We are a start-up, and our first customers are hospitals that want fewer staff visits to infectious patients. They need a ward robot that a nurse drives from a distance with a radio transmitter. It stops at a bed so that staff can see the patient, talk with him and read his temperature. It carries no goods.

The first units must be on the wards soon, and hospitals' comments will change details. The price is in the middle range: a ward buys one from its equipment budget.

It works indoors on vinyl and tile, passes ramps and turns on the spot between beds. It is wiped with disinfectant daily, never hosed. A person at any side must be able to stop it, and the video call must survive that stop. If radio contact is lost, it halts. Staff must be able to wheel it away by hand when it is switched off. Batteries are changed without taking the body off. The cameras, which have 1/4-20 tripod threads, are re-aimed between wards, not during a visit.

| Target or limit | Value |
|---|---|
| Yearly volume | 20 |
| Width in any direction | at most 800 mm |
| Height | at most 1,450 mm |
| Mass | at most 55 kg |
| Speed on the level | at least 0.7 m/s |
| Ramp | climb 1:12; hold on it with power off |
| Supply | 24 V, for 4 hours |
| Drive motors | 90 W each |
| Visible picture | at least 225 mm diagonal, centred 0.8 to 1.0 m high |
| Video camera | at least 1.1 m high, aims 40° to each side |
| Temperature camera | tilts 15° up and down |
| Hand loads without damage | 80 N level just below the video camera; 50 N sideways on the middle of the temperature camera; 150 N down on the stop control |

The designer's answer:

**What the ward asks of the shape**

The robot turns between beds, so its width over the corners counts. A square body 590 mm wide measures 590 × 1.414 = 834 mm across them, which breaks the 800 mm limit before it has a bumper. A round body of 590 mm leaves room for a steel ring and a foam bumper, 722 mm across in all.

I plan for 54 kg, or 530 N, of which 6.7 kg is ballast. Three cases size the structure: the 1:12 ramp, the whole weight on one wheel as the robot is pushed over, and hands on the instruments.

**Where the wheels stand**

Two driven wheels on the centre line steer by their difference in speed. An axle 200 mm further back would sweep a radius of 361 + 200 = 561 mm in a turn, so the axle stays central. The wheels stand 560 mm apart. One castor stands 300 mm ahead and one 300 mm behind.

This diamond has its nearest edge 205 mm from the centre. Four castors on the diagonals, at the same radius, would bring the front edge in to 300 × 0.707 = 212 mm. The worst direction gains 7 mm for two more castors, so I keep two.

The push of 80 N on the mast, 1,244 mm up, sets this stance. With the wheels 520 mm apart, the castors at 282 mm and no ballast, the robot would weigh 47.3 kg, with its centre of mass 16 mm ahead of the axle and 172 mm from the nearest edge. It would tip at 464 × 172 / 1,244 = 64 N, 16 N short. Ballast alone could bring that distance to 183 mm, and would need 80 × 1,244 / 183 = 544 N, or 55.4 kg, which is over the limit.

So the wheels and castors stand well out toward the ring, and two steel plates of 80 × 266 × 20 mm, 3.3 kg each, are welded under the rear cross tube. Their middle lies 112 mm behind the axle, and 47.3 × 16 / 6.7 = 113 mm would bring the centre of mass right over it. The first robot's other parts are weighed before the plates are cut, so that the whole comes to 54 kg.

**Four wheels on an uneven floor**

Four rigid wheels can leave a driven one hanging. At the foot of a 1:12 ramp the front castor is 300 / 12 = 25 mm up, and the middle wheels must drop half of that, 12.5 mm.

Each gearbox therefore hangs on a trailing arm of 4 mm S355 steel, pivoted 200 mm ahead of the axle. A 16 mm bar welded into both arms makes them move together. They drop 4°, or 14 mm at the wheels.

Independent soft springs would let the body lean. Here each arm lies against a hard rubber buffer on a level floor, so the robot stands sideways as on rigid wheels.

The spring gives 16.5 N/mm × 13.5 mm = 223 N at 80 mm from the pivot, which is 89 N at the wheel. The swing frame's own weight brings this to about 110 N, so more than half the robot's weight stays on the castors.

With all 530 N on one wheel, 127 mm outboard of the arm's middle, the twist is 67 N m. If the bar took it alone, it would see 67,000 / 402 = 167 MPa.

**Driving, and staying put**

The ramp takes 44 N, and rolling at 2 % takes 11 N. Over two wheels of 62.5 mm radius that is 1.7 N m each. A 90 W motor at 3,000 rpm gives 0.286 N m. Through a 24:1 worm gearbox at 75 % this becomes 5.1 N m at 125 rpm, or 0.82 m/s.

Grip is the tighter limit. Forward drive presses the wheels down and reverse drive lifts them, to about 91 N each. At a friction of 0.6 that still leaves 110 N of pull against 55 N. At full droop, with about 75 N on each wheel, about 72 N of pull remains.

The output bearings stand 22 mm apart. With 530 N at the wheel, the outer one carries 530 × 77 / 22 = 1.9 kN, under a 6003 bearing's static rating of about 3.2 kN.

The worm does not lock, so a spring-applied brake of 0.15 N m sits on each motor. It holds 3.6 N m at the wheel, against 1.4 N m on the ramp. Release levers between drum and ring free the wheels for pushing by hand.

**A skin that can be wiped**

Sheet panels need no tool but leave seams. A blow mould costs too much for 20 bodies a year. I choose a rotomoulded HDPE drum with 4 mm walls, made in a cast aluminium shell. The openings are routed afterwards, so they can move as the hospitals comment. The lid is formed from HDPE sheet over a raised tool. The drum's shell is still the longest wait before the first units.

Parts that follow the drum's curves, such as the screen's mounts, the speaker's ring and the rear panel, are printed in PA12 powder. This needs no tools. Flat parts are laser-cut.

Cloth over the speaker would be hard to disinfect. A closed film of black polyamide 12, 0.1 mm thick, is stretched over the speaker's ring instead and taped to it, and the ring presses it against the drum's wall. Tape would not hold on polyethylene. It may dull the voice, so loudness has to be tested.

**A mast that does not hang on the lid**

Two slotted aluminium posts carry the video camera. A push of 80 N, 191 mm above their feet, puts 80 × 191 / 2 = 7.6 N m on each. A 3 mm plastic lid would bend and creep under that. The posts therefore pass their load through solid feet to a 4 mm aluminium disc, which six shoulder screws hold to the drum's rim. The lid is only a skin. If a post rocks on its edge, its stud carries 7,640 / 10 = 764 N, or 67 MPa in its 3.8 mm neck.

Motors for aiming would add wiring and parts to seal, and the aim changes only between wards. A knob clamps the camera's pan and a lever clamps the temperature camera's tilt. Both cameras are held by their 1/4-20 threads. Sideways, 50 N at 65 mm above the tilt bolt gives 3,250 / 19.5 = 167 MPa where the bolt's groove and hole cut the fork's cheek, if that cheek takes it all; 6061-T6 yields at about 240 MPa.

The stop button stands in the lid's dish, between two rim screws 200 mm apart. If only the 25 mm strip of disc outside its hole carried 150 N, it would see 7,500 / 67 = 112 MPa.

**Batteries, stop circuit and leads**

Two 12 V, 20 Ah lead-acid batteries stand on the deck, 40 mm behind the axle, to balance the screen and mast. They leave through a rear hatch of 220 × 344 mm.

The stop button cuts the contactor's coil, both brake coils and the driver's enable input. The computer, screen and router have their own fused branch, so the call goes on. The controller commands zero speed when the radio is lost.

Gearmotors, castors, batteries, driver, computer, cameras, router and display are bought. The control box has a keyed socket for every outside lead, and each function has its own coding. Motor leads rise through notches in the deck, with a bow for the arms' swing. The lid's leads have half a metre of slack.

**Building it and getting back in**

- The ring, rails, castor plates, ballast plates and wheel brackets are welded, then the four pivot ears are reamed in one line through notches that the bumper hides.
- The swing frame is built on the bench and pinned in. The left arm locates it to 0.5 mm each way, and the right arm floats by 1.5 mm.
- Deck, battery tray and electronics rack follow. The fitted drum is lowered over them and bolted from below.
- Batteries go in through the hatch, and the lid goes on last with its instruments.

**Check against the brief**

- Volume: met. Drum, lid and tyre need tools; the rest suits lots of 20.
- Width: met, 722 mm. Height: met, 1,298 mm.
- Mass: estimated at 54 kg, only 1 kg under the limit, so open until the parts are weighed and the ballast is cut to suit.
- Speed: met, 0.82 m/s at the motors' rating.
- Ramp: met by calculation for climbing and holding; grip on wet vinyl is to be tested. Over the ramp's top the robot rocks from the rear castor to the front one.
- Supply: 24 V, met. Four hours is to be tested: 480 Wh at 80 % allows 96 W, and the electronics and brakes can take about 74 W of it.
- Motors: met, 90 W each.
- Picture: met, 256 mm diagonal, centred 0.90 m high.
- Video camera: met, 1.27 m high, 45° to each side.
- Temperature camera: met, 20° each way. Tilted fully back, its lead leans on the router.
- Hand loads: 80 N level isn't shown yet. The free-standing robot tips at about 84 N, but on an estimated mass and centre of mass; both are to be measured, and the push tested. The stresses worked out above lie under yield: 167 of 355 MPa in the bar, 67 of about 205 in the stud, 167 of 240 in the fork and 112 of about 160 in the disc. The stud's preload comes extra, so its tightening torque must be worked out. The stress and flex of disc and rim under the mast are to be tested; I expect the stop button to sink about 1.5 mm.
- Wiping: provided for, to be tested. A film closes the speaker and the dish drains outside its gasket, but the drum is open below. Covers for its arches and the mast's slots, and a sealing coat on the porous printed parts, are needed and not in the model yet.
- Stopping from any side, the call during a stop, halting on lost radio, pushing by hand and changing batteries: provided for, to be tested. From the front, the stop button lies 361 + 165 = 526 mm in, behind mast and router; if a hand can't reach it there, a second button must join the loop.
- Price and first delivery: not costed or dated; quotes are needed, the drum's shell first.

The main weakness is stability. A push at the mast plate tips the robot toward a diagonal at about 530 × 197 / 1,244 = 84 N, with the centre of mass over the axle and the castor swivelled inward. That is less than the mast itself stands, and only 4 N above the brief, so the first robot is to be pushed from every side. If it falls short, wheels, castors and ring must move further out, for which the width limit leaves 78 mm.

A push straight ahead or back lifts the castor behind it earlier, at an estimated 70 to 75 N. The robot then nods by up to 3° and stands on the other castor and the driven wheels. With the centre of mass 269 mm from that castor's contact, the wheels still carry (530 × 269 − 80 × 1,244) / 283 = 152 N at 80 N. The robot is no support for a patient, and staff must be told so.

design.py (build123d, millimetres) builds the pieces and their assembly, and ends with product, the parts list, where each made piece names the folder of its shop programs. Its other words: bodies: what moves as one, the first standing still; joins: how the copies of a body hold; joints: a tree, each at 0 in the pose drawn; stops: copies that meet at the end of a range; couples: gears, screws, belts and cables; rolls: how it runs on the floor; springs: their two ends; cables: drawn only; order: each copy with the way it comes from, and how far; show: about six seconds of the product at work; along: threaded on before the wire is fixed; yearly: how many are made in a year; spec: the ratings, loads, sizes and flows of such a product; drives: what moves each axis. Part 1 of 4:

FILE: design.py
"""A radio-driven ward robot. A white drum on a round two-wheel base carries a screen, a speaker and a camera mast."""

import functools
from math import acos, atan2, cos, degrees, radians, sin, tan

from build123d import *


# The front is -y, the robot's own left is +x, and angles round the drum count from the front toward +x.
SIDES = (1, -1)
UP = (Align.CENTER, Align.CENTER, Align.MIN)
DOWN = (Align.CENTER, Align.CENTER, Align.MAX)
CLEAR = {3: 3.4, 4: 4.5, 5: 5.5, 6: 6.6, 8: 9, 10: 11}
PILOT_D, PILOT_DEPTH = 2.2, 9.5  # for 2.9 mm tapping screws
CLINCH_D = {4: 5.4, 6: 8.7}  # seats of clinch nuts
INSERT_D = 5  # seat of an M4 heat-set insert
TRIPOD_D, TRIPOD_PITCH, TRIPOD_DEPTH, TRIPOD_OUT = 6.35, 1.27, 5.5, 4.5  # 1/4-20 UNC tripod socket and screw, ISO 1222
PITCH = {3: 0.5, 4: 0.7, 5: 0.8, 6: 1, 8: 1.25, 10: 1.5, TRIPOD_D: TRIPOD_PITCH}
RELIEF_W, RELIEF_D = 2, {5: 3.8, 6: 4.6, TRIPOD_D: 4.6}  # behind the threads of studs
LEAD_IN, STUD_CHAMFER, CENTRE_D = 0.5, 0.8, 3
EDGE_BREAK = 0.4  # on the cut edges of ring, castor plates, deck and rails, which are too long for the tumbler

# Base ring and bumper
RING_R, RING_T, RING_Z, RING_H = 323, 3, 60, 72
RING_HOLE_D, RING_HOLE_ANGLE, RING_HOLE_Z = 14, 61, 113
HOOP_D, HOOP_Z = 8, 100
BUMPER_R, BUMPER_Z, BUMPER_D, BUMPER_WALL = 341, 77, 40, 13  # stretched on, so it presses into the ring

# Frame
TUBE, TUBE_WALL, TUBE_R = 25, 2, 3
FRAME_TOP = 105
RAIL_X, CROSS_Y, NUT_HOLE_D = 108, 115, 16
RAIL_MITRE, RAIL_HALF = 20, 300.8
CASTOR_PLATE_T, CASTOR_PLATE_X, CASTOR_PLATE_Y = 5, 185, 250
BALLAST, BALLAST_X, BALLAST_Y = (80, 266, 20), 55, 112  # two plates bring the centre of mass over the axle; screws are reached between and beside them
DECK_R, SHEET_T = 212, 3
NOTCH_X, ARCH_Y, ARCH_TOP = 150, (-95, 45), 128  # deck and drum are cut away over the gearmotors, whose leads rise there
DECK_SCREWS = [(0, y * CROSS_Y) for y in SIDES]
BATTERY_Y = 40  # the batteries stand behind the axle, and balance the motors, screen and mast
RACK, CLAMP = [(x * RAIL_X, y * CROSS_Y) for x in SIDES for y in SIDES], (0, BATTERY_Y + 40)
STRIP_R, STRIP_W, STRIP_ANGLE, BOLT_Y, KEEPER_ANGLE, KEEPER_SEAT_D = 194, 28, 35, 161, 17, 8  # two strips clamp the drum's floor on the deck
STRIP_BOLTS = [(RAIL_X, BOLT_Y), (0, STRIP_R), (-RAIL_X, BOLT_Y)]
STRIP_KEEPERS = [(x * STRIP_R * sin(radians(KEEPER_ANGLE)), STRIP_R * cos(radians(KEEPER_ANGLE))) for x in SIDES]
BOLTS, KEEPERS = ([(end * x, end * y) for end in SIDES for x, y in places] for places in (STRIP_BOLTS, STRIP_KEEPERS))
RAIL_SCREWS = [end * y for end in SIDES for y in (CROSS_Y, BOLT_Y)]

# Wheels and castors
WHEEL_D, WHEEL_W, WHEEL_X = 125, 34, 280
AXLE_Z = WHEEL_D / 2
TYRE_EDGE_R = 52
HUB_D, HUB_RECESS_D, HUB_RECESS, HUB_BOSS_D, HUB_BOSS = 96, 84, 18, 28, 4
HUB_HOLE_D, HUB_HOLE_R, HUB_HOLES = 14, 29, 6
SHAFT_D, KEY_W, KEY_L, KEY_SUNK, KEYWAY_TO = 15, 5, 16, 3, 9.8  # DIN 6885 key
END_WASHER, LOCK_WASHER, SPRING_WASHER = (6.6, 22, 2), (5.4, 9, 1.8), (6.4, 14, 1.5)  # DIN 440, DIN 25201 and DIN 6796
THRUST_WASHER, HUB_WASHER = (15.1, 21, 1.5), (CLEAR[6], 26, 5)  # the hub is clamped between a hardened DIN 988 ring and a thick washer: 9 kN gives 65 MPa
CASTOR_Y, CASTOR_D, CASTOR_W, CASTOR_GAP, TRAIL = 300, 50, 40, 18, 17
CASTOR_TOP, CASTOR_SOCKET, CASTOR_STEM, CASTOR_AXLE = 55, 36, 18, 8

# Worm gearmotor
GEAR_X, GEAR_W, GEAR_R, GEAR_CENTRES, GEAR_TILT, RATIO = 214, 40, 33, 25, 10, 24
GEAR_SCREWS = [(26 * cos(radians(a)), 26 * sin(radians(a))) for a in (20, 160, 235, 305)]
JOURNAL_D, JOURNAL_SEAT, JOURNAL_W, GEAR_ROOM = 17, 35, 10, 12  # 6003 bearings
WORM_D, WORM_SEAT, WORM_SEAT_W = 8, 16, 5  # 688 bearings
WORM_TAIL, WORM_HOUSING_D, WORM_WHEEL_D, GEAR_TAP, SHAFT_TAP = 22, 23, 40, 12, 18
SEAL_W = (GEAR_W - GEAR_ROOM) / 2 - JOURNAL_W
HUB_AT = WHEEL_X - WHEEL_W / 2 - HUB_BOSS - GEAR_X
SHOULDER_AT = HUB_AT - THRUST_WASHER[2]
HUB_END = HUB_AT + HUB_BOSS + WHEEL_W - HUB_RECESS
SHAFT_END = HUB_END - 0.5
MOTOR_D, MOTOR_FROM, MOTOR_TO, ENCODER_D, ENCODER_L = 52, 44, 128, 38, 16
ARMATURE_D, ARMATURE = 36, (52, 102)
MOTOR_BOX, MOTOR_BOX_AT, MOTOR_BOX_ANGLE = (16, 10, 24), 64, 50  # the terminal box leans inboard
BRAKE_D, BRAKE_TO, DISC_D = 48, 158, 38
LEVER_L, LEVER_W, LEVER_T, LEVER_AT, LEVER_ANGLE, LEVER_THROW = 60, 6, 4, 140, 60, 30  # the brake's release leans outboard, between drum and ring
WORM_BEARINGS = (2 - WORM_TAIL, MOTOR_FROM - WORM_SEAT_W, MOTOR_TO - WORM_SEAT_W - 2)

# Swing frame: two trailing arms on a torsion bar
# On a level floor each arm lies against a rubber buffer, so the body stands sideways as on rigid wheels. The springs make the wheels follow a floor that falls away.
# Driving forward presses the wheels down, and braking does not jack the body up.
ARM_T, ARM_BEND, ARM_X, ARM_W, ARM_Z, ARM_LOBE_R, ARM_EYE_R = 4, 4, 153, 52, 48, 34, 14
ARM_WEB_TO, ARM_HOLE_D, ARM_LOBE_HOLE_D, GUSSET_DROP = -42, 15, 24, 10
GEAR_FLANGE = GEAR_X - GEAR_W / 2 - ARM_X - ARM_W / 2
TORSION_D, TORSION_HOLE_D, TORSION_Y, TORSION_Z = 16, 16.2, -138, 65
TORSION_HALF = ARM_X - ARM_W / 2 + ARM_T + 2
PIVOT_Y, PIVOT_Z, PIVOT_D, PIVOT_PLAY = -200, 68, 10, 0.1  # a bush closes by 0.04 as it is pressed in
ARM_TOP = PIVOT_Z - ARM_Z + ARM_EYE_R
PIN_HEAD_D, PIN_HEAD, CLIP_GROOVE_D, CLIP_T = 14, 3, 8, 1
BUSH_D, BUSH_L, BUSH_FLANGE_D, BUSH_PRESS = 13, 8, 17, 0.05
BRACKET_W, BRACKET_TO, BRACKET_H, BRACKET_EAR = 65, -90, 51, 18
END_PLAY, END_FLOAT = 0.5, 1.5  # each way: the left bracket locates the swing frame, and the right arm floats by what the two weldments may differ
THRUST_FLANGE, BUSH_FLANGE = ((BRACKET_W - ARM_W) / 2 - ARM_T - room for room in (END_PLAY, END_FLOAT))
PIN_L, CLIP_AT = BRACKET_W + 2 * END_FLOAT, (BRACKET_W - ARM_W) / 2 + BUSH_L + END_FLOAT + 0.3
REAM_NOTCH, REAM_ANGLE = (22, 16), degrees(acos(-PIVOT_Y / (RING_R - RING_T / 2)))  # the ring lets a piloted reamer through all four ears after welding
SPRING_Y, SPRING_D, SPRING_WIRE, SPRING_COILS, SPRING_FREE = -120, 33, 4, 6.5, 62.5  # 16.5 N/mm: 110 N on each wheel, 75 N at full droop; more would unload the castors
SPRING_L = FRAME_TOP - ARM_T - ARM_Z - ARM_T
POST_D, POST_STEM_D, POST_TAP, DROOP_GAP = 22, 10, 13, 6.4
POST_L = FRAME_TOP - ARM_T - ARM_Z + DROOP_GAP
BUFFER_T, BUFFER_GRIP = 6, 0.4  # 80 Shore A, about 400 N/mm: the whole weight on the wheels squeezes it by 1
BUMP, DROOP = 1, 4  # degrees into the buffer and to the post's washer: the wheels rise 3.5 and drop 14; the foot of a 1:12 ramp asks for 12.5

# Drum
FLOOR_Z, WALL = FRAME_TOP + SHEET_T, 4
FOOT_R, FOOT_EDGE, BELLY_R, WAIST_R, NECK_R, MOUTH_R = 226, 20, 295, 292, 234, 190
LOWER_CURVE, UPPER_CURVE = (273, 240), (278, 890)
LOWER_STEP, UPPER_STEP = (390, 408), (736, 750)
SHOULDER_R, COLLAR_R, COLLAR_Z, COLLAR_H = 238, 250, 1004, 15
NECK_TOP, NECK_EDGE, COLLAR_ROOT = 1040, 8, 2
INSIDE_R = WAIST_R - WALL
OPEN_FLOOR_R = 178  # the drum is lowered over the finished rack
HATCH_W, HATCH_H, HATCH_R, HATCH_Z = 220, 344, 15, 318  # at the rear, for batteries, fuses and plugs
COVER_W, COVER_H, COVER_R, COVER_RIM, COVER_GAP, COVER_T, COVER_SEAT = 284, 368, 24, 3, 4.5, 2, 7  # the hatch's cover
HATCH_LOW, HATCH_HIGH = (29, 0.33), (26, 440)  # its screws: the angle from the rear, and how far up the belly or how high
SPEAKER_D, SPEAKER_Z, SPEAKER_SCREW_ANGLE, SPEAKER_SCREW_Z = 126, 613, 24.5, 576
MIC_D, MIC_ANGLE, MIC_Z, MIC_SCREW_ANGLE, MIC_SCREW_Z = 34, 30, 697, 40.5, 689
SLOT_W, SLOT_H, SLOT_R, SLOT_Z = 167, 23, 5, 1023.5
LEAD_ANGLE, LEAD_UP = -108, 0.93  # the charging lead's gland: its angle, and how far up the shoulder
ELBOW_D, ELBOW_R, ELBOW_OUT, ELBOW_L = 12, 8, 12, 21
HOLDER_ANGLE, HOLDER_Z, HOLDER_T, HOLDER_OUT, PLUG_D, PLUG_L = -122, 470, 6, 16, 12, 34

# Lid
LID_T, LID_TOP, DISH_R, LID_DRAFT = 3, 1067, 221, 3
SKIRT = ((238, 1055), (240, 1045), (242.5, 1016))  # radius and lower end of each step
SKIRT_STEP, BRIM_ROOT, DISH_ROOT = 4, 2.5, 4
BRIM_R, BRIM_Z = 249, 1016
PEAK_Z, PEAK_ARCH_R, PEAK_BLEND, PEAK_R, PEAK_Y = 1034, 1000, 150, 218, -62
LID_BUSH_D, LID_BUSH_PRESS, LID_BUSH_HEAD_D, LID_BUSH_HEAD, LID_BUSH_KNURL, LID_BUSH_L = 10, 0.08, 14, 1, 3, 11
LID_BUSH_PITCH, LID_BUSH_RELIEF, LID_BUSH_RELIEF_D, LID_BUSH_NUT = 1, 1.5, 8.6, (16, 5)  # M10x1
BACKING_T, BACKING_R = 4, 207  # the mast's backing spans the mouth and lies on the bushes' heads
BACKING_RIM, BACKING_SPINE, BACKING_SOLID_TO, BUTTON_ROOM = 30, 90, -10, 34  # what its two windows leave, and room for the stop button's nut
GASKET_T, GASKET_FREE, GASKET_R = LID_BUSH_HEAD + BACKING_T, 8, (BACKING_R + 0.1, 218)  # outside the screws and inside the drains
DISH_Z = NECK_TOP + GASKET_T + LID_T
DRAIN_D, DRAIN_ANGLES, DRAIN_SLOPE = 8, range(45, 360, 90), 45  # from the dish's corner to under the skirt, clear of slot, hatch and rear panel
SEAL_T, SEAL_FREE = 2, 2.5  # flat EPDM washers seal screws, feet, glands and button on the dish
LID_SCREW_R, LID_SHOULDER_D, LID_SCREW_L, LID_SCREW_HEAD = 200, 8, 12, (14, 4, 4)
LID_SCREWS = [(LID_SCREW_R * cos(radians(a)), LID_SCREW_R * sin(radians(a))) for a in range(0, 360, 60)]
STOP_AT = (0, 165)  # the stop button stands in the dish, where a hand reaches it from every side
LID_CABLE_D, LID_LEADS = 4.5, [(-32, -128), (28, -118), (20, 20), (-20, 20)]  # camera, thermal camera, the router's supply and network
THERMAL_BOW = 80  # the thermal camera's lead bows so far behind its plug: 198 lie between gland and plug, which stand 172 apart at full tilt
GLAND_D, GLAND_FLATS, GLAND_H, GLAND_THREAD = 16, 22, 17, 15  # the leads enter at the height of the rim

# Mast
MAST_X, MAST_Y, MAST_TOP, PROFILE = 69, -166, 1242, 20
PROFILE_SLOT = ((3.1, 10), (3.1, 8.2), (5.5, 8.2), (5.5, 6.7), (2.7, 3.9))  # 20 x 20 profile, slot 6
PROFILE_CORE, PROFILE_EDGE, MAST_TAP = 4.2, 1, 15
POST_FOOT_D, POST_FOOT_T, SPIGOT_D, SPIGOT_L, POST_STUD, FOOT_STUD = 28, 3, 20, LID_T + SEAL_T, 12, 15
MAST_POSTS, MAST_L = [(side * MAST_X, MAST_Y) for side in SIDES], MAST_TOP - DISH_Z - SEAL_T - POST_FOOT_T
PLATE_L, PLATE_W, PLATE_T, PLATE_HOLE_D, PLATE_SINK_D = 180, 40, 4, 6, 11.2
KNOB_D, KNOB_H, KNOB_NECK_D, KNOB_NECK, KNOB_STUD = 32, 7, 18, 4, PLATE_T + TRIPOD_OUT
KNOB_BOSS_D, KNOB_BOSS = 10, 4
CAMERA_W, CAMERA_L, CAMERA_FOOT, LENS_D, LENS_L = 48, 52, 4, 34, 58
MOUNT_D, MOUNT_PITCH, MOUNT_L = 25.4, 25.4 / 32, 4  # CS lens mount, 1-32 UN
THERMAL_W, THERMAL_L, THERMAL_H, THERMAL_Y, THERMAL_Z, THERMAL_SOCKET = 68, 70, 105, -201, 1072, 9
THERMAL_CORNER, THERMAL_EDGE, LUG_W, LUG_NECK, LUG_L, LUG_H = 22, 15, 40, 27, 20, 19
GRIP_W, GRIP_T, GRIP_H, WINDOW_W, WINDOW_H, WINDOW_T, WINDOW_Z = 38, 7, 94, 36, 45, 2, 56
WINDOW_SUNK, GRIP_CLIP, GRIP_CLIP_Z = 1.5, (10, 11), 12
PAN, PAN_PIN_D, PAN_PIN_R, PAN_PIN_L, PAN_PIN_OUT, PAN_PIN_PRESS = 45, 3, 12, 8, 3, 0.03
TILT_Y, TILT_Z, TILT_HOLE_D, TILT_RANGE = -208, 1059, 4.2, 20
TILT_SEAT_W, TILT_SEAT, TILT_SEAT_DROP, TILT_SINK_D = 7.1, 1.5, 2, 4.7  # a groove holds the flats of the ISO 4017 M4 bolt, and a countersink clears the radius under its head
KNUCKLE_L, KNUCKLE_W, KNUCKLE_HEAD, KNUCKLE_NOSE, KNUCKLE_TAIL, KNUCKLE_PLAY = 16, 10, 5, 6, 24, 0.06
KNUCKLE_SCREW_Y, AIM_PIN_AHEAD = THERMAL_Y + THERMAL_SOCKET - TILT_Y, 14  # a pin ahead of the tripod screw sets the heading
FORK_CHEEK, FORK_EYE, FORK_FLOOR, FORK_SLOT, FORK_BASE, FORK_SCREWS = 4, 6, 2, 15, 7, [(0, -170), (0, -152)]
FORK_BOSS, FORK_BOSS_FROM, FORK_TAP, O_RING, O_RING_SEAT = 13, 30, 8.2, (6, 1.5), (9, 1.15)  # its screw holes are blind, each inside an O-ring
FORK_W, FORK_H, FORK_BACK = KNUCKLE_W + 2 * FORK_CHEEK, TILT_Z - DISH_Z + FORK_EYE, FORK_SCREWS[-1][1] - TILT_Y + 8
FORK_STOP = (THERMAL_Z - KNUCKLE_HEAD - TILT_Z - FORK_EYE * cos(radians(TILT_RANGE))) / sin(radians(TILT_RANGE))  # the knuckle's head meets the cheeks' corners
CLAMP_HUB_D, CLAMP_HUB_L, CLAMP_TAP, CLAMP_HANDLE, CLAMP_RAISED = 12, 36, 12, 65, 5  # the tilt's clamping lever lies beside the camera, behind the rim
ROUTER_W, ROUTER_H, ROUTER_FRONT, ROUTER_BASE, ROUTER_TOP = 168, 126, -76, 48, 26
ROUTER_SCREWS = [(x * 55, ROUTER_FRONT + ROUTER_BASE / 2) for x in SIDES]
ROUTER_PORT_Z, ROUTER_PAD, ROUTER_PAD_T, ROUTER_PAD_FREE = 36, (12, 36), 1.7, 2
AERIAL_X, AERIAL_Z, AERIAL_OUT, AERIAL_L, AERIAL_W, AERIAL_LEAN = 43, 100, 9, 148, 16, (5, 0)

# Screen
SCREEN_W, SCREEN_H, SCREEN_T, SCREEN_Y, SCREEN_Z, SCREEN_LEAN = 245, 163, 16, -298.5, 897.5, 7.5
VIEW_W, VIEW_H, LIP_T = 217, 136, 2
PANEL_W, PANEL_H, PANEL_T, DISPLAY_BOARD, BACK_T = 225, 143, 5, 4, 3
BACK_SCREWS = [(x * 117.5, y * 60) for x in SIDES for y in SIDES]
PANEL_ROOM, CUSHION_T, CUSHION_FREE, CUSHION_W = 1.2, 1, 1.5, 4
VESA = [(x * 37.5, y * 37.5) for x in SIDES for y in SIDES]  # VESA 75
BACK_RIM = SCREEN_T - LIP_T - PANEL_T - CUSHION_T
SADDLE, BACKING_DEPTH, SCREEN_LEAD_D = 100, 44, 48
DISPLAY_SOCKETS, DISPLAY_SOCKET_H = {-9: (16, 7), 12: (10, 10)}, 12  # HDMI and supply face the rear, through back and drum
DEPTH_W, DEPTH_L, DEPTH_FRONT = 165, 35, -219
DEPTH_SCREWS, DEPTH_SINK_D, DEPTH_PAD = [(x * 50, -207) for x in SIDES], 6.8, NECK_TOP - WALL - SLOT_Z

# Speaker and microphones
FILM, FILM_T = 150, 0.1
BAFFLE_Y, SPEAKER_FLANGE_D, SPEAKER_FLANGE, SPEAKER_DEPTH = -266, 146, 2, 62
SPEAKER_SCREWS = [(x * 48, y * 48) for x in SIDES for y in SIDES]
EAR_D, EAR_T = 20, 8
CAPSULE_D, CAPSULE_L, BOOT_SQUEEZE, MIC_FLANGE_D, MIC_BACK = 14, 12, 0.6, 44, 13

# Rear panel
POD_W, POD_H, POD_Z, POD_FACE, POD_T = 190, 90, 660, 308, 4
POD_WINDOW, POD_WINDOW_R = (146, 56), 8
POD_SCREWS = [(180 + x * 16.5, POD_Z + z * 34) for x in SIDES for z in SIDES]
PANEL_HOLE_D, FUSE_X, SWITCH_X = 22.3, -28, 28  # IEC 60947-5-1 holes of 22 mm
PANEL_BODY, PANEL_THREAD = 45, 12

# Batteries and rack
BATTERY = (77, 181, 167)
BATTERY_X, POLE_X, POLE_Y, POLE_D, POLE_H, POLE_TAP = 47.5, 24, 76, 14, 6, 9
HANDLE_W, HANDLE_H, HANDLE_L, HANDLE_T = 66, 24, 16, 3
LUG, MAIN_FUSE, FUSE_TAB_W, BOOT_D, BOOT_H, BOOT_SQUEEZE_D = (5.3, 12, 1), (24, 20, 22), 7, 18, 15, 13.6
TRAY_Z, TRAY_R, TRAY_Y, TRAY_CORNER = FLOOR_Z, OPEN_FLOOR_R - 4, (-130, 160), 25
TAB_H, TAB_RELIEF, TAB_PLAY = 30, 4, 1
TRAY_ROOM = (2 * BATTERY_X + BATTERY[0] + 2 * TAB_PLAY, BATTERY[1] + 2 * TAB_PLAY)
TABS = [(0, TRAY_ROOM[0], 60), (180, TRAY_ROOM[0], 60), (90, TRAY_ROOM[1], 120), (270, TRAY_ROOM[1], 120)]  # angle, room between a pair, width
BAR_W, BAR_L, BAR_H, PAD_T, PAD_FREE = 40, 130, 18, 8, 12
BAR_Z = TRAY_Z + BATTERY[2] + PAD_T
RACK_Z, RACK_D, RACK_TAP, RACK_STUD, TOMMY_D, TOMMY_DROP = TRAY_Z + SHEET_T, 16, 18, 14, 5, 32
SHELF_W, SHELF_L, SHELF_R, LOWER_SHELF_Z, UPPER_SHELF_Z = 240, 270, 20, 380, 503

# Control box
BOX_W, BOX_L, BOX_H, BOX_T, BOX_R, BOSS_Z, BOSS_D = 180, 260, 76, 3, 8, 12, 7
BOX_Z = LOWER_SHELF_Z + SHEET_T
BOX_SCREWS = [(x * 68, y) for x in SIDES for y in (-68, 78)]
COVER_SCREWS = [(x * (BOX_W / 2 - 7), y * (BOX_L / 2 - 7)) for x in SIDES for y in SIDES]
POWER_D, SIGNAL_D, SOCKET_Z, SOCKET_BACK, SOCKET_NOSE, PLUG_OUT = 20, 16, 50, 12, 14, 45
# Keyed sockets in the box's walls: the way they face, and where they stand along that wall
POWER_SOCKETS = {"switch": ("+y", 0), "left battery": ("+y", 32), "right battery": ("+y", -32), "left motor": ("+x", -70), "right motor": ("-x", -70), "converter": ("+x", 0)}
SIGNAL_SOCKETS = {"stop": ("+y", 64), "charger": ("+y", -64), "left drive": ("+x", 55), "right drive": ("-x", 55), "serial": ("-x", 0)}
# Each function has its own coding, so no plug enters a wrong socket. Only the two batteries share one: they are alike, and in series.
CODE_ANGLE = {"A": 60, "B": 90, "C": 120, "D": 150, "E": 180}  # from the wide main key to the narrow coding key
POWER_CODES = {"A": ["left battery", "right battery"], "B": ["switch"], "C": ["left motor"], "D": ["right motor"], "E": ["converter"]}
SIGNAL_CODES = {"A": ["stop"], "B": ["charger"], "C": ["left drive"], "D": ["right drive"], "E": ["serial"]}
MAIN_KEY_W, CODE_KEY_W, CODE_KEY_H, SOCKET_DEPTH, PLUG_PLAY = 2.4, 1.6, 1.2, 9, 0.2
PCB_T, PCB_HOLE_D = 1.6, 3.2
BOARD, BOARD_AT, BOARD_HOLES = (150, 76), (0, 79), [(x * 50, y * 33) for x in SIDES for y in SIDES]
BOARD_PLUGS = {"supply": (37, -28), "driver": (13, -29), "coil": (-7, -29), "receiver": (-21, -29), "serial": (-36, -29), "stop": (64, 18), "charger": (-64, 18), "left drive": (62, -10), "right drive": (-62, -10)}
DRIVER, DRIVER_AT, DRIVER_HOLES = (102, 81), (0, -82), [(x * 46, y * 35) for x in SIDES for y in SIDES]
DRIVER_POLES = {"left": (30, -20), "minus": (9, -20), "plus": (-9, -20), "right": (-30, -20), "signal": (6, 30)}
BLOCK_POLES = {"minus in": (10, -30), "plus in": (10, 0), "converter": (10, 30), "minus out": (-10, -30), "plus out": (-10, 0), "board": (-10, 30), "charger": (-10, -15)}
CONTACTOR_POLES = {"in": (8, -8), "out": (-8, -8), "coil": (-8, 8)}
RECEIVER_POLES = {"signal": (0, 16)}
TERMINAL_H, SCREW_POLE_H, EAR_W, UNIT_EAR_T = 14, 4, 9, 1.6
# Boxed units: width, length, height, place, and the ears that they are screwed down by
BLOCK = (38, 74, 14, (42, 0), [(x * 25, 0) for x in SIDES])
CONTACTOR = (32, 32, 28, (-22, 0), [(0, y * 22) for y in SIDES])
RECEIVER = (26, 47, 14, (-62, -12), [(0, y * 29) for y in SIDES])
COMPUTER = (117, 112, 38, (0, -65), [(x * 66, 0) for x in SIDES])
CONVERTER = (74, 74, 32, (50, 70), [(0, y * 44) for y in SIDES])
AMPLIFIER = (50, 70, 22, (-55, 70), [(0, y * 42) for y in SIDES])
# Their sockets all face outward, with room for the plugs
COMPUTER_PORTS = {"camera": ("-y", -39), "screen": ("-y", -13), "thermal": ("-y", 13), "depth": ("-y", 39), "left microphone": ("+x", -40), "router": ("+x", -17), "supply": ("+x", 30), "right microphone": ("-x", -40), "serial": ("-x", -17), "audio": ("-x", 30)}
CONVERTER_PORTS = {"computer": ("+x", -22), "in": ("+x", 0), "router": ("+x", 22), "screen": ("+y", 22), "amplifier": ("+y", -22)}
AMPLIFIER_PORTS = {"supply": ("+y", 15), "audio": ("-x", -20), "speaker": ("-x", 10)}
FACING = {"+x": Vector(1, 0), "-x": Vector(-1, 0), "+y": Vector(0, 1), "-y": Vector(0, -1)}
PORT_Z, PORT_OUT, PLUG_ROOM = 14, 3, 50
UPPER_TOP = UPPER_SHELF_Z + SHEET_T


def ears(*units):
    """Where the screws of boxed units stand."""
    return [(unit[3][0] + x, unit[3][1] + y) for unit in units for x, y in unit[4]]


BOX_BOSSES = [(at[0] + x, at[1] + y) for at, holes in ((BOARD_AT, BOARD_HOLES), (DRIVER_AT, DRIVER_HOLES)) for x, y in holes] + ears(BLOCK, CONTACTOR, RECEIVER)
SHELF_SCREWS = ears(COMPUTER, CONVERTER, AMPLIFIER)


def on_wall(angle, z, r):
    """A place on the drum's wall: z points out, y up."""
    return Rot(0, 0, angle) * Pos(0, -r, z) * Rot(90, 0, 0)


def on_curve(angle, curve, up):
    """The same, part of the way up the belly or the shoulder."""
    place, way = curve @ up, curve % up
    return on_wall(angle, place.Y, place.X) * Rot(degrees(atan2(way.X, way.Y)), 0, 0)


def box_socket(name):
    """A socket's place on the control box's wall: z points out, x along the wall."""
    side, along = (POWER_SOCKETS | SIGNAL_SOCKETS)[name]
    way = FACING[side]
    run = Vector(abs(way.Y), abs(way.X))
    return Plane(Vector(way.X * BOX_W / 2, way.Y * BOX_L / 2, SOCKET_Z) + run * along, x_dir=run, z_dir=way).location


def across(side):
    """Turns z to point outward along the wheel axis."""
    return Rot(0, 90 * side, 0)


FLIP = Rot(180, 0, 0)
SCREEN = Pos(0, SCREEN_Y, SCREEN_Z) * Rot(90 - SCREEN_LEAN, 0, 0)
SHOULDER = ThreePointArc((BELLY_R, UPPER_STEP[1]), UPPER_CURVE, (SHOULDER_R, COLLAR_Z - COLLAR_H / 2))
BELLY = ThreePointArc((FOOT_R, FLOOR_Z), LOWER_CURVE, (BELLY_R, LOWER_STEP[0]))
LEAD = on_curve(LEAD_ANGLE, SHOULDER, LEAD_UP)
HATCH = Plane.XZ.offset(-OPEN_FLOOR_R) * Pos(0, HATCH_Z)
HATCH_SCREWS = [place for side in SIDES for place in (on_curve(180 + side * HATCH_LOW[0], BELLY, HATCH_LOW[1]), on_wall(180 + side * HATCH_HIGH[0], HATCH_HIGH[1], WAIST_R))]
HOLDER = on_wall(HOLDER_ANGLE, HOLDER_Z, WAIST_R)
POD = on_wall(180, POD_Z, POD_FACE)
WORM = Pos(0, 0, GEAR_CENTRES) * Rot(90, 0, 0)
KEY = Pos(SHAFT_D / 2 - KEY_SUNK, 0, (HUB_AT + SHAFT_END) / 2) * across(1)
WINDOW = Pos(0, WINDOW_SUNK - THERMAL_L / 2, WINDOW_Z) * Rot(90, 0, 0)
MOUNT = Pos(0, -CAMERA_L / 2, CAMERA_FOOT + CAMERA_W / 2) * Rot(90, 0, 0)
CAMERA_PLUG = (-8, CAMERA_L / 2, CAMERA_FOOT + 12)
SPEAKER = Pos(0, BAFFLE_Y, SPEAKER_Z) * Rot(-90, 0, 0)
DISH_CORNER = DISH_R + LID_T - (LID_T + DISH_ROOT) * tan(radians(45 - LID_DRAFT / 2))
DRAINS = [on_wall(angle, DISH_Z + DISH_ROOT, DISH_CORNER) * Rot(DRAIN_SLOPE, 0, 0) for angle in DRAIN_ANGLES]


# ---------------------------------------------------------------- Drum and lid


@functools.cache
def drum_body(inset=0):
    """All that the drum's skin encloses, or with an inset the room inside it."""
    bead = COLLAR_R - COLLAR_H / 2
    under, over = COLLAR_Z - COLLAR_H / 2, COLLAR_Z + COLLAR_H / 2
    with BuildSketch() as section:
        with BuildLine():
            ThreePointArc((FOOT_R, FLOOR_Z), LOWER_CURVE, (BELLY_R, LOWER_STEP[0]))
            Polyline((BELLY_R, LOWER_STEP[0]), (WAIST_R, LOWER_STEP[1]), (WAIST_R, UPPER_STEP[0]), (BELLY_R, UPPER_STEP[1]))
            ThreePointArc((BELLY_R, UPPER_STEP[1]), UPPER_CURVE, (SHOULDER_R, under))
            Line((SHOULDER_R, under), (bead, under))
            ThreePointArc((bead, under), (COLLAR_R, COLLAR_Z), (bead, over))
            Polyline((bead, over), (NECK_R, over), (NECK_R, NECK_TOP), (-NECK_R, NECK_TOP), (-NECK_R, FLOOR_Z), (FOOT_R, FLOOR_Z))
        make_face()
        fillet(section.vertices().group_by(Axis.Y)[0], FOOT_EDGE)
        fillet(section.vertices().group_by(Axis.Y)[-1], NECK_EDGE)
        fillet([v for v in section.vertices() if under - 0.1 < v.Y < over + 0.1 and v.X < bead - 1], COLLAR_ROOT)
        if inset:
            offset(amount=-inset)
        split(bisect_by=Plane.YZ)
    with BuildPart() as body:
        with BuildSketch(Plane.XZ):
            with BuildLine():
                for edge in section.edges():
                    if edge.geom_type == GeomType.LINE:
                        Line(edge @ 0, edge @ 1)
                    elif edge.radius < BELLY_R:
                        ThreePointArc(edge @ 0, edge @ 0.5, edge @ 1)
                    else:  # the long curves of belly and shoulder
                        Spline([edge @ (k / 8) for k in range(9)], tangents=(edge % 0, edge % 1))
            make_face()
        revolve(axis=Axis.Z)
    return body.part


def drum_wall_holes():
    """The drilled holes in the drum's wall: place and diameter."""
    return (
        [(on_wall(side * MIC_ANGLE, MIC_Z, WAIST_R), MIC_D) for side in SIDES]
        + [(on_wall(side * MIC_SCREW_ANGLE, MIC_SCREW_Z, WAIST_R), CLEAR[5]) for side in SIDES]
        + [(on_wall(side * SPEAKER_SCREW_ANGLE, SPEAKER_SCREW_Z, WAIST_R), CLEAR[5]) for side in SIDES]
        + [(on_wall(angle, z, WAIST_R), CLEAR[4]) for angle, z in POD_SCREWS]
        + [(on_wall(HOLDER_ANGLE, HOLDER_Z, WAIST_R), CLEAR[4]), (LEAD, 12.5)]
        + [(SCREEN * Pos(x, y, -SCREEN_T - 10), CLEAR[5]) for x, y in VESA]
        + [(SCREEN * Pos(0, 0, -SCREEN_T - 6), SCREEN_LEAD_D)]
        + [(place, LID_BUSH_D) for place in HATCH_SCREWS]
    )


def make_drum():
    with BuildPart() as drum:
        add(drum_body())
        add(drum_body(WALL), mode=Mode.SUBTRACT)
        with BuildSketch(Plane.XY.offset(NECK_TOP)):  # mouth; its rim carries the lid
            Circle(MOUTH_R)
            with Locations(*LID_SCREWS):
                Circle(LID_BUSH_D / 2)
        extrude(amount=-WALL, mode=Mode.SUBTRACT)
        with Locations(*[(x, y, NECK_TOP) for x, y in DEPTH_SCREWS]):
            CounterSinkHole(CLEAR[3] / 2, DEPTH_SINK_D / 2, WALL + 1, 90)
        with BuildSketch(Plane.XY.offset(FLOOR_Z)):  # only the floor's rim is left
            Circle(OPEN_FLOOR_R)
            for d, places in ((CLEAR[6], BOLTS), (CLEAR[4], KEEPERS)):
                with Locations(*places):
                    Circle(d / 2)
        extrude(amount=WALL, mode=Mode.SUBTRACT)
        with Locations((0, sum(ARCH_Y) / 2, ARCH_TOP)):  # arches over the gearmotors, behind the ring
            Box(2 * BELLY_R, ARCH_Y[1] - ARCH_Y[0], ARCH_TOP, align=DOWN, mode=Mode.SUBTRACT)
        with BuildSketch(HATCH):
            RectangleRounded(HATCH_W, HATCH_H, HATCH_R)
        extrude(amount=-BELLY_R, mode=Mode.SUBTRACT)
        with BuildSketch(Plane.XZ.offset(MOUTH_R)):  # speaker opening and the depth camera's slot
            with Locations((0, SPEAKER_Z)):
                Circle(SPEAKER_D / 2)
            with Locations((0, SLOT_Z)):
                RectangleRounded(SLOT_W, SLOT_H, SLOT_R)
        extrude(amount=BELLY_R - MOUTH_R, mode=Mode.SUBTRACT)
        with BuildSketch(Plane.XZ.offset(-MOUTH_R)):  # window behind the rear panel
            with Locations((0, POD_Z)):
                RectangleRounded(*POD_WINDOW, POD_WINDOW_R)
        extrude(amount=MOUTH_R - BELLY_R, mode=Mode.SUBTRACT)
        for place, d in drum_wall_holes():
            with Locations(place):
                Cylinder(d / 2, 30, mode=Mode.SUBTRACT)
    return drum.part


def make_hatch_cover():  # its rim lies on the drum, and four pads on the bushes' heads
    with BuildPart() as hollow:
        with BuildSketch(HATCH):
            RectangleRounded(COVER_W - 2 * COVER_RIM, COVER_H - 2 * COVER_RIM, COVER_R - COVER_RIM)
        extrude(amount=-BELLY_R)
        add(drum_body(-COVER_GAP), mode=Mode.INTERSECT)
    with BuildPart() as cover:
        with BuildSketch(HATCH):
            RectangleRounded(COVER_W, COVER_H, COVER_R)
        extrude(amount=-BELLY_R)
        add(drum_body(-COVER_GAP - COVER_T), mode=Mode.INTERSECT)
        add(drum_body(), mode=Mode.SUBTRACT)
        add(hollow.part, mode=Mode.SUBTRACT)
        with Locations(*[place * Pos(0, 0, LID_BUSH_HEAD) for place in HATCH_SCREWS]):
            Cylinder(LID_BUSH_HEAD_D / 2, COVER_SEAT - LID_BUSH_HEAD, align=UP)
            Cylinder(CLEAR[6] / 2, 2 * COVER_SEAT, mode=Mode.SUBTRACT)  # a size large, for the moulding's scatter
    return cover.part


def make_clamp_strip():  # presses the rim of the drum's floor on the deck, whatever its thickness
    with BuildPart() as strip:
        with BuildSketch():
            SlotArc(CenterArc((0, 0), STRIP_R, 90 - STRIP_ANGLE, 2 * STRIP_ANGLE), STRIP_W)
            for d, places in ((CLINCH_D[6], STRIP_BOLTS), (CLINCH_D[4], STRIP_KEEPERS)):
                with Locations(*places):
                    Circle(d / 2, mode=Mode.SUBTRACT)
        extrude(amount=SHEET_T)
    return strip.part


@functools.cache
def lid_form(grown=0):
    """All that lies under the lid's underside, or, grown by its thickness, under its top: dish, stepped rim, brim and peak."""
    reach, foot = PEAK_R - PEAK_Y + 20, BRIM_Z - 20
    top, floor = LID_TOP - LID_T, DISH_Z - LID_T
    steps, start = [], top
    for r, z in SKIRT:
        steps += [(r - LID_T - (start - z) * tan(radians(LID_DRAFT)), start), (r - LID_T, z)]
        start = z - SKIRT_STEP
    steps[-1] = (r - LID_T + (z - foot) * tan(radians(LID_DRAFT)), foot)
    half = [(DISH_R + LID_T, floor), (DISH_R + LID_T + (top - floor) * tan(radians(LID_DRAFT)), top), *steps]
    with BuildPart() as brim:
        with BuildSketch(Plane.XZ) as arch:
            with Locations((0, PEAK_Z - PEAK_ARCH_R)):
                Circle(PEAK_ARCH_R + grown)
            with Locations((0, foot)):
                Rectangle(2 * reach, 2 * PEAK_R, align=(Align.CENTER, Align.MIN), mode=Mode.INTERSECT)
                Rectangle(2 * reach, BRIM_Z - foot + grown, align=(Align.CENTER, Align.MIN))
            fillet([v for v in arch.vertices() if abs(v.Y - BRIM_Z - grown) < 0.01 and abs(v.X) < PEAK_R], PEAK_BLEND - grown)
        extrude(amount=reach)
        with Locations((0, 0, foot)):
            Box(2 * reach, reach, BRIM_Z - foot + grown, align=(Align.CENTER, Align.MIN, Align.MIN))
    with BuildPart() as form:
        with BuildSketch(Plane.XZ.rotated((0, 0, 90))) as section:
            Polygon(*half[::-1], *[(-r, z) for r, z in half], align=None)
            fillet([v for v in section.vertices() if abs(v.Y - top) < 0.01], LID_T)
            fillet([v for v in section.vertices() if abs(v.Y - floor) < 0.01 and abs(v.X) < DISH_R + LID_T + 1], LID_T + DISH_ROOT)
            if grown:
                offset(amount=grown)
            split(bisect_by=Plane.YZ)
        revolve(axis=Axis.Z)
        add(brim.part)
        fillet([e for e in form.edges(Select.NEW) if e.center().Z > BRIM_Z - 0.1], LID_T + BRIM_ROOT - grown)
    return form.part


def lid_outline():
    with BuildSketch() as outline:
        Circle(BRIM_R)
        with Locations((0, PEAK_Y)):
            Circle(PEAK_R)
    return outline.sketch


def lid_holes():
    """The holes in the lid's dish, by diameter."""
    return {
        CLEAR[LID_SHOULDER_D]: LID_SCREWS,
        CLEAR[4]: ROUTER_SCREWS + FORK_SCREWS,
        GLAND_D + 0.5: LID_LEADS,
        SPIGOT_D + 0.5: MAST_POSTS,
        PANEL_HOLE_D: [STOP_AT],
    }


def make_lid():
    with BuildPart() as lid:
        add(lid_form(LID_T))
        add(lid_form(), mode=Mode.SUBTRACT)
        extrude(Pos(0, 0, BRIM_Z - 5) * lid_outline(), amount=LID_TOP - BRIM_Z + 10, mode=Mode.INTERSECT)
        for d, places in lid_holes().items():
            with Locations(*[(x, y, DISH_Z) for x, y in places]):
                Hole(d / 2, 2 * LID_T)
        with Locations(*DRAINS):
            Cylinder(DRAIN_D / 2, DISH_ROOT + 2 * LID_T, align=UP, mode=Mode.SUBTRACT)
    return lid.part


def make_lid_gasket():  # drawn free; it lies round the mast's backing, and the lid squeezes it on the rim
    with BuildPart() as gasket:
        with BuildSketch():
            Circle(GASKET_R[1])
            Circle(GASKET_R[0], mode=Mode.SUBTRACT)
        extrude(amount=GASKET_FREE)
    return gasket.part


def make_lid_bush():  # a nut for lid and hatch: knurled where it lies in the drum's wall, which its head and a thin nut clamp
    thread_from = LID_BUSH_KNURL + LID_BUSH_RELIEF
    with BuildPart() as bush:
        Cylinder(LID_BUSH_HEAD_D / 2, LID_BUSH_HEAD, align=UP)
        Cylinder((LID_BUSH_D + LID_BUSH_PRESS) / 2, LID_BUSH_KNURL, align=DOWN)
        Cylinder(LID_BUSH_RELIEF_D / 2, thread_from, align=DOWN)
        with Locations((0, 0, -thread_from)):
            Cylinder(LID_BUSH_D / 2, LID_BUSH_L - thread_from, align=DOWN)
        chamfer(bush.edges().sort_by(Axis.Z)[0], STUD_CHAMFER)
        Hole(5 / 2)
    return bush.part


# ---------------------------------------------------------------- Base


def make_base_ring():
    with BuildPart() as ring:
        with BuildSketch():
            Circle(RING_R)
            Circle(RING_R - RING_T, mode=Mode.SUBTRACT)
        extrude(amount=RING_H)
        chamfer(ring.edges().filter_by(GeomType.CIRCLE), EDGE_BREAK)
        with Locations(*[on_wall(side * RING_HOLE_ANGLE, RING_HOLE_Z - RING_Z, RING_R) for side in SIDES]):
            Cylinder(RING_HOLE_D / 2, 4 * RING_T, mode=Mode.SUBTRACT)
        with BuildSketch(*[Plane(on_wall(side * REAM_ANGLE, 0, RING_R)) for side in SIDES]):  # in line with the pivot pins, behind the bumper
            RectangleRounded(REAM_NOTCH[0], 2 * REAM_NOTCH[1], 2 * RING_T)
        extrude(amount=2 * RING_T, both=True, mode=Mode.SUBTRACT)
    return ring.part


def make_ring_hoop():
    with BuildPart() as hoop:
        Torus(RING_R + HOOP_D / 2, HOOP_D / 2)
    return hoop.part


def make_bumper():
    with BuildPart() as bumper:
        with BuildSketch(Plane.XZ):
            with Locations((BUMPER_R, 0)):
                Circle(BUMPER_D / 2)
                Circle(BUMPER_D / 2 - BUMPER_WALL, mode=Mode.SUBTRACT)
        revolve(axis=Axis.Z)
    return bumper.part


def tube_section():
    with BuildSketch(Plane.XZ) as section:
        RectangleRounded(TUBE, TUBE, TUBE_R)
        RectangleRounded(TUBE - 2 * TUBE_WALL, TUBE - 2 * TUBE_WALL, TUBE_R - TUBE_WALL, mode=Mode.SUBTRACT)
    return section.sketch


def make_rail():  # mitred to the ring at both ends
    lean = TUBE * tan(radians(RAIL_MITRE))
    with BuildPart() as rail:
        extrude(tube_section(), amount=RING_R, both=True)
        with BuildSketch():
            Polygon((-TUBE, -RAIL_HALF - lean), (TUBE, lean - RAIL_HALF), (TUBE, RAIL_HALF - lean), (-TUBE, RAIL_HALF + lean), align=None)
        extrude(amount=TUBE, both=True, mode=Mode.INTERSECT)
        with Locations(*[(0, y) for y in RAIL_SCREWS]):
            Hole(CLEAR[6] / 2)
            Cylinder(NUT_HOLE_D / 2, TUBE, align=DOWN, mode=Mode.SUBTRACT)
    return rail.part


def make_cross_tube():
    with BuildPart() as tube:
        extrude(tube_section(), amount=RAIL_X - TUBE / 2, both=True)
        Hole(CLEAR[6] / 2)
        Cylinder(NUT_HOLE_D / 2, TUBE, align=DOWN, mode=Mode.SUBTRACT)
    return tube.part


def make_castor_plate():
    with BuildPart() as plate:
        with BuildSketch():
            Circle(RING_R - RING_T)
            with Locations((0, CASTOR_PLATE_Y)):
                Rectangle(2 * CASTOR_PLATE_X, RING_R, align=(Align.CENTER, Align.MIN), mode=Mode.INTERSECT)
            with Locations((0, CASTOR_Y)):
                Circle(CLEAR[10] / 2, mode=Mode.SUBTRACT)
        extrude(amount=CASTOR_PLATE_T)
    return plate.part


def make_ballast_plate():  # welded under the rear cross tube
    with BuildPart() as plate:
        Box(*BALLAST, align=DOWN)
    return plate.part


def make_deck():
    with BuildPart() as deck:
        with BuildSketch():
            Circle(DECK_R)
            with Locations(*[(side * (NOTCH_X + DECK_R / 2), sum(ARCH_Y) / 2) for side in SIDES]):
                RectangleRounded(DECK_R, ARCH_Y[1] - ARCH_Y[0], 10, mode=Mode.SUBTRACT)
            for d, places in ((CLEAR[6], [*BOLTS, *DECK_SCREWS, *RACK, CLAMP]), (KEEPER_SEAT_D, KEEPERS)):
                with Locations(*places):
                    Circle(d / 2, mode=Mode.SUBTRACT)
        extrude(amount=SHEET_T)
    return deck.part

# ---------------------------------------------------------------- Sprung drive wheels


def channel(width, height, t, y0, y1):
    """A bent channel along y, with its web on z = 0; the inner radius is the thickness."""
    with BuildPart() as bent:
        with BuildSketch(Plane.XZ.offset(-y1)):
            RectangleRounded(width, 4 * height, 2 * t, align=(Align.CENTER, Align.MIN))
            with Locations((0, t)):
                RectangleRounded(width - 2 * t, 4 * height, t, align=(Align.CENTER, Align.MIN), mode=Mode.SUBTRACT)
            Rectangle(2 * width, 2 * height, mode=Mode.INTERSECT)
        extrude(amount=y1 - y0)
    return bent.part


def make_wheel_bracket():  # drawn web down; it is welded to the rail web up, and then reamed in line with the other
    with BuildPart() as bracket:
        add(channel(BRACKET_W, BRACKET_H, ARM_T, PIVOT_Y - BRACKET_EAR, BRACKET_TO))
        with BuildSketch(Plane.YZ):  # the torsion bar passes behind the ears
            with Locations((PIVOT_Y + BRACKET_EAR, TUBE)):
                RectangleRounded(-PIVOT_Y, BRACKET_H, 6, align=Align.MIN)
        extrude(amount=BRACKET_W, both=True, mode=Mode.SUBTRACT)
        with Locations((0, SPRING_Y)):
            Hole(POST_STEM_D / 2 + 0.15)
        with Locations(Plane.YZ * Pos(PIVOT_Y, FRAME_TOP - PIVOT_Z)):
            Hole(PIVOT_D / 2)
    return bracket.part


def tapped(d, depth):
    """A blind tapped hole that goes down from z = 0, with its pilot hole and drill point."""
    pilot, floor = (d - PITCH[d]) / 2, depth + 3 * PITCH[d]
    with BuildPart() as hole:
        with BuildSketch(Plane.XZ):
            Polygon((0, 0), (0, -floor - pilot * tan(radians(31))), (pilot, -floor), (pilot, -depth), (d / 2, -depth), (d / 2, 0), align=None)
        revolve(axis=Axis.Z)
    return hole.part


def stud(d, length):
    """A threaded stud that stands on z = 0, with its relief."""
    with BuildPart() as part:
        Cylinder(RELIEF_D[d] / 2, RELIEF_W, align=UP)
        with Locations((0, 0, RELIEF_W)):
            Cylinder(d / 2, length - RELIEF_W, align=UP)
        chamfer(part.edges().sort_by(Axis.Z)[-1], STUD_CHAMFER)
    return part.part


def make_spring_post():  # guides the spring; the buffer on its shoulder and the washer on its end stop the arm
    with BuildPart() as post:
        Cylinder(POST_D / 2, SPRING_L - BUFFER_T, align=UP)
        Cylinder(POST_STEM_D / 2, POST_L, align=UP)
        Cylinder(POST_STEM_D / 2, ARM_T - 1, align=DOWN)
        chamfer([post.edges().sort_by(Axis.Z)[k] for k in (0, -1)], LEAD_IN)
        with Locations((0, 0, POST_L)):
            add(tapped(6, POST_TAP), mode=Mode.SUBTRACT)
    return post.part


def make_buffer():  # drawn free; it is stretched over the post's stem
    return sleeve(POST_D, POST_STEM_D - BUFFER_GRIP, BUFFER_T)


def make_spring():
    with BuildPart() as spring:
        Cylinder(SPRING_D / 2, SPRING_L, align=UP)
        Hole(SPRING_D / 2 - SPRING_WIRE)
    return spring.part


@functools.cache
def make_left_swing_arm():
    axle, pivot, root = (0, AXLE_Z - ARM_Z), (PIVOT_Y, PIVOT_Z - ARM_Z), ARM_T + ARM_BEND
    end, top = PIVOT_Y - ARM_EYE_R, ARM_TOP
    with BuildPart() as arm:
        add(channel(ARM_W, root, ARM_T, end, ARM_WEB_TO))
        with BuildSketch(Plane.YZ.offset(ARM_W / 2 - ARM_T)) as outer:
            Polygon((end, root), (0, root), (0, top), (end, top), align=None)
            fillet(outer.vertices().group_by(Axis.X)[0].sort_by(Axis.Y)[-1], ARM_EYE_R)
            with Locations((0, -GUSSET_DROP)):  # reaches forward to the gusset
                Rectangle(-ARM_WEB_TO - ARM_T, GUSSET_DROP + root, align=(Align.MAX, Align.MIN))
            with Locations(axle):
                Circle(ARM_LOBE_R)
                Circle(ARM_LOBE_HOLE_D / 2, mode=Mode.SUBTRACT)
            with Locations(*[Pos(axle) * Rot(0, 0, GEAR_TILT) * Pos(place) for place in GEAR_SCREWS]):
                Circle(CLEAR[5] / 2, mode=Mode.SUBTRACT)
        extrude(amount=ARM_T)
        with BuildSketch(Plane.YZ.offset(-ARM_W / 2)) as inner:
            Polygon((end, root), (ARM_WEB_TO, root), (ARM_WEB_TO, top), (end, top), align=None)
            fillet(inner.vertices().group_by(Axis.Y)[-1], ARM_EYE_R)
            with Locations((TORSION_Y, TORSION_Z - ARM_Z)):
                Circle(TORSION_HOLE_D / 2, mode=Mode.SUBTRACT)
        extrude(amount=ARM_T)
        with Locations((0, SPRING_Y)):
            Hole(ARM_HOLE_D / 2)
        with Locations(Plane.YZ * Pos(pivot)):
            Hole(BUSH_D / 2)
    return arm.part


def make_right_swing_arm():
    return mirror(make_left_swing_arm(), Plane.YZ)


def make_torsion_bar():  # welded into both arms
    with BuildPart() as bar:
        Cylinder(TORSION_D / 2, 2 * TORSION_HALF)
    return bar.part


def make_arm_gusset():  # closes the arm's rear, and leads the wheel's overhang from the lobe into the channel
    inner, outer = -ARM_W / 2, ARM_W / 2 - ARM_T
    with BuildPart() as gusset:
        with BuildSketch():
            Polygon((inner, 0), (outer - 6, -GUSSET_DROP), (outer, -GUSSET_DROP), (outer, ARM_TOP), (outer - 10, ARM_TOP), (inner, ARM_TOP - ARM_EYE_R), align=None)
        extrude(amount=ARM_T / 2, both=True)
    return gusset.part


def flanged_bush(flange):
    with BuildPart() as bush:
        Cylinder((BUSH_D + BUSH_PRESS) / 2, BUSH_L, align=UP)
        chamfer(bush.edges().sort_by(Axis.Z)[-1], LEAD_IN)
        Cylinder(BUSH_FLANGE_D / 2, flange, align=DOWN)
        Hole(PIVOT_D / 2)
    return bush.part


def make_thrust_bush():  # in the left arm, where its thick flange locates the swing frame
    return flanged_bush(THRUST_FLANGE)


def make_pivot_bush():  # in the right arm, which floats on its pin
    return flanged_bush(BUSH_FLANGE)


def make_pivot_pin():  # held by an E-clip behind the inner bush
    with BuildPart() as pin:
        Cylinder((PIVOT_D - PIVOT_PLAY) / 2, PIN_L, align=UP)
        chamfer(pin.edges().sort_by(Axis.Z)[-1], LEAD_IN)
        Cylinder(PIN_HEAD_D / 2, PIN_HEAD, align=DOWN)
        with BuildSketch(Plane.XY.offset(CLIP_AT)):
            Circle(PIVOT_D)
            Circle(CLIP_GROOVE_D / 2, mode=Mode.SUBTRACT)
        extrude(amount=CLIP_T + 0.05, mode=Mode.SUBTRACT)
        with Locations((0, 0, PIN_L)):
            Cone(0, CENTRE_D / 2, CENTRE_D / 2 / tan(radians(30)), align=DOWN, mode=Mode.SUBTRACT)
    return pin.part


def make_wheel_hub():
    inner, floor = -WHEEL_W / 2 - HUB_BOSS, WHEEL_W / 2 - HUB_RECESS
    with BuildPart() as hub:
        with BuildSketch(Plane.XZ) as section:
            Polygon((SHAFT_D / 2, inner), (HUB_BOSS_D / 2, inner), (HUB_BOSS_D / 2, -WHEEL_W / 2), (HUB_D / 2, -WHEEL_W / 2), (HUB_D / 2, WHEEL_W / 2), (HUB_RECESS_D / 2, WHEEL_W / 2), (HUB_RECESS_D / 2, floor), (SHAFT_D / 2, floor), align=None)
            chamfer(section.vertices().group_by(Axis.X)[-1], 2 * LEAD_IN)
            chamfer(section.vertices().group_by(Axis.X)[0].sort_by(Axis.Y)[0], LEAD_IN)
        revolve(axis=Axis.Z)
        with PolarLocations(HUB_HOLE_R, HUB_HOLES, 30):
            Hole(HUB_HOLE_D / 2)
        Box(KEYWAY_TO, KEY_W, 2 * WHEEL_W, align=(Align.MIN, Align.CENTER, Align.CENTER), mode=Mode.SUBTRACT)
    return hub.part


def make_wheel_washer():  # thick enough to span the hub's bore without dishing
    return make_washer(*HUB_WASHER)


def make_tyre():
    half = WHEEL_W / 2
    with BuildPart() as tyre:
        with BuildSketch(Plane.XZ):
            with BuildLine():
                Polyline((TYRE_EDGE_R, half), (HUB_D / 2, half), (HUB_D / 2, -half), (TYRE_EDGE_R, -half))
                ThreePointArc((TYRE_EDGE_R, -half), (WHEEL_D / 2, 0), (TYRE_EDGE_R, half))
            make_face()
        revolve(axis=Axis.Z)
    return tyre.part


# ---------------------------------------------------------------- The bought gearmotor


def sleeve(outside, bore, length):
    with BuildPart() as part:
        Cylinder(outside / 2, length, align=UP)
        Hole(bore / 2)
    return part.part


def stepped(*steps):
    """Round steps along z: diameter, from, to."""
    with BuildPart() as part:
        for d, z0, z1 in steps:
            with Locations((0, 0, z0)):
                Cylinder(d / 2, z1 - z0, align=UP)
    return part.part


def make_gearbox_case():
    """The output runs along x. Along the worm, z counts toward the motor."""
    with BuildPart() as case:
        Cylinder(GEAR_R, GEAR_W, rotation=(0, 90, 0))
        fillet(case.edges().filter_by(GeomType.CIRCLE), 2)
        add(WORM * stepped((WORM_HOUSING_D, -WORM_TAIL, MOTOR_FROM), (MOTOR_D, MOTOR_FROM - 6, MOTOR_FROM)))
        add(across(1) * stepped((WORM_WHEEL_D + 3, -GEAR_ROOM / 2, GEAR_ROOM / 2), (JOURNAL_SEAT, -GEAR_W, GEAR_W)), mode=Mode.SUBTRACT)
        add(WORM * stepped((WORM_SEAT - 2, WORM_BEARINGS[0], MOTOR_FROM), *[(WORM_SEAT, z, z + WORM_SEAT_W) for z in WORM_BEARINGS[:2]]), mode=Mode.SUBTRACT)
        with Locations(*[Pos(side * GEAR_W / 2, y, z) * across(side) for side in SIDES for y, z in GEAR_SCREWS]):
            Cylinder(5 / 2, GEAR_TAP, align=DOWN, mode=Mode.SUBTRACT)
    return case.part


def make_gearbox_cap():  # a mounting flange; its spigot centres the gearbox in the arm
    with BuildPart() as cap:
        add(stepped((JOURNAL_SEAT, -SEAL_W, 0), (2 * GEAR_R, 0, GEAR_FLANGE), (ARM_LOBE_HOLE_D - 0.4, GEAR_FLANGE, GEAR_FLANGE + 3)))
        with Locations(*GEAR_SCREWS):
            Hole(CLEAR[5] / 2)
    return cap.part


def make_output_shaft():  # with its worm wheel
    with BuildPart() as shaft:
        add(stepped((JOURNAL_D, 1 - GEAR_ROOM / 2 - JOURNAL_W, SHOULDER_AT), (JOURNAL_D + 5, -GEAR_ROOM / 2, GEAR_ROOM / 2), (WORM_WHEEL_D, 1 - GEAR_ROOM / 2, GEAR_ROOM / 2 - 1), (SHAFT_D - 0.03, SHOULDER_AT, SHAFT_END)))
        chamfer(shaft.edges().sort_by(Axis.Z)[-1], LEAD_IN)
        with Locations(KEY):
            add(make_key(), mode=Mode.SUBTRACT)
        with Locations((0, 0, SHAFT_END)):
            Cylinder(6 / 2, SHAFT_TAP, align=DOWN, mode=Mode.SUBTRACT)
    return shaft.part


def make_key():
    with BuildPart() as key:
        with BuildSketch():
            SlotOverall(KEY_L, KEY_W)
        extrude(amount=KEY_W)
    return key.part


def make_motor_stator():  # can, magnets, end shield and terminal box
    shield = WORM_BEARINGS[2]
    with BuildPart() as stator:
        add(stepped((MOTOR_D, MOTOR_FROM, MOTOR_TO)))
        fillet(stator.edges().sort_by(Axis.Z)[-1], 1.5)
        add(stepped((MOTOR_D - 4, MOTOR_FROM, ARMATURE[0]), (ARMATURE_D + 1, *ARMATURE), (MOTOR_D - 4, ARMATURE[1], shield), (WORM_SEAT, shield, shield + WORM_SEAT_W), (WORM_D + 2, shield, MOTOR_TO)), mode=Mode.SUBTRACT)
        with Locations((0, MOTOR_D / 2 + MOTOR_BOX[1], MOTOR_BOX_AT)):
            Box(MOTOR_BOX[0], MOTOR_BOX[1] + 2, MOTOR_BOX[2], align=(Align.CENTER, Align.MAX, Align.CENTER))
    return stator.part


def make_motor_rotor():  # worm, armature, commutator, brake disc and the encoder's magnet
    worm = 2 * GEAR_CENTRES - WORM_WHEEL_D - 0.4
    return stepped((WORM_D, WORM_BEARINGS[0] + 1, BRAKE_TO + 4), (worm, -14, 14), (ARMATURE_D, *ARMATURE), (16, ARMATURE[1] + 4, WORM_BEARINGS[2] - 3), (DISC_D, MOTOR_TO + 2, MOTOR_TO + 5), (20, BRAKE_TO + 4, BRAKE_TO + 8))


def make_brake():  # the ends of its slot stop the lever; coil, springs and pressure plate are drawn as one case
    with BuildPart() as brake:
        add(stepped((BRAKE_D, MOTOR_TO, BRAKE_TO)))
        add(stepped((DISC_D + 3, MOTOR_TO + 1.5, MOTOR_TO + 5.5), (WORM_D + 2, MOTOR_TO, BRAKE_TO), (DISC_D + 0.1, LEVER_AT - 0.1, LEVER_AT + LEVER_T + 0.1)), mode=Mode.SUBTRACT)
        with BuildSketch(Plane.XY.offset(LEVER_AT - 0.1)):
            Polygon(*[Vector(end * LEVER_W / 2, y).rotate(Axis.Z, -end * LEVER_THROW / 2) for end, y in ((1, 0), (1, BRAKE_D), (-1, BRAKE_D), (-1, 0))], align=None)
        extrude(amount=LEVER_T + 0.2, mode=Mode.SUBTRACT)
    return brake.part


def make_brake_lever():  # its cam ring lifts the pressure plate, stays there, and opens a switch in the stop loop
    with BuildPart() as lever:
        with BuildSketch():
            Circle(DISC_D / 2)
            SlotCenterPoint((0, LEVER_L / 2), (0, LEVER_L - LEVER_W / 2), LEVER_W)
            with Locations((0, LEVER_L - LEVER_W)):
                Circle(LEVER_W)
            Circle(DISC_D / 2 - 5, mode=Mode.SUBTRACT)
        extrude(amount=LEVER_T)
    return lever.part
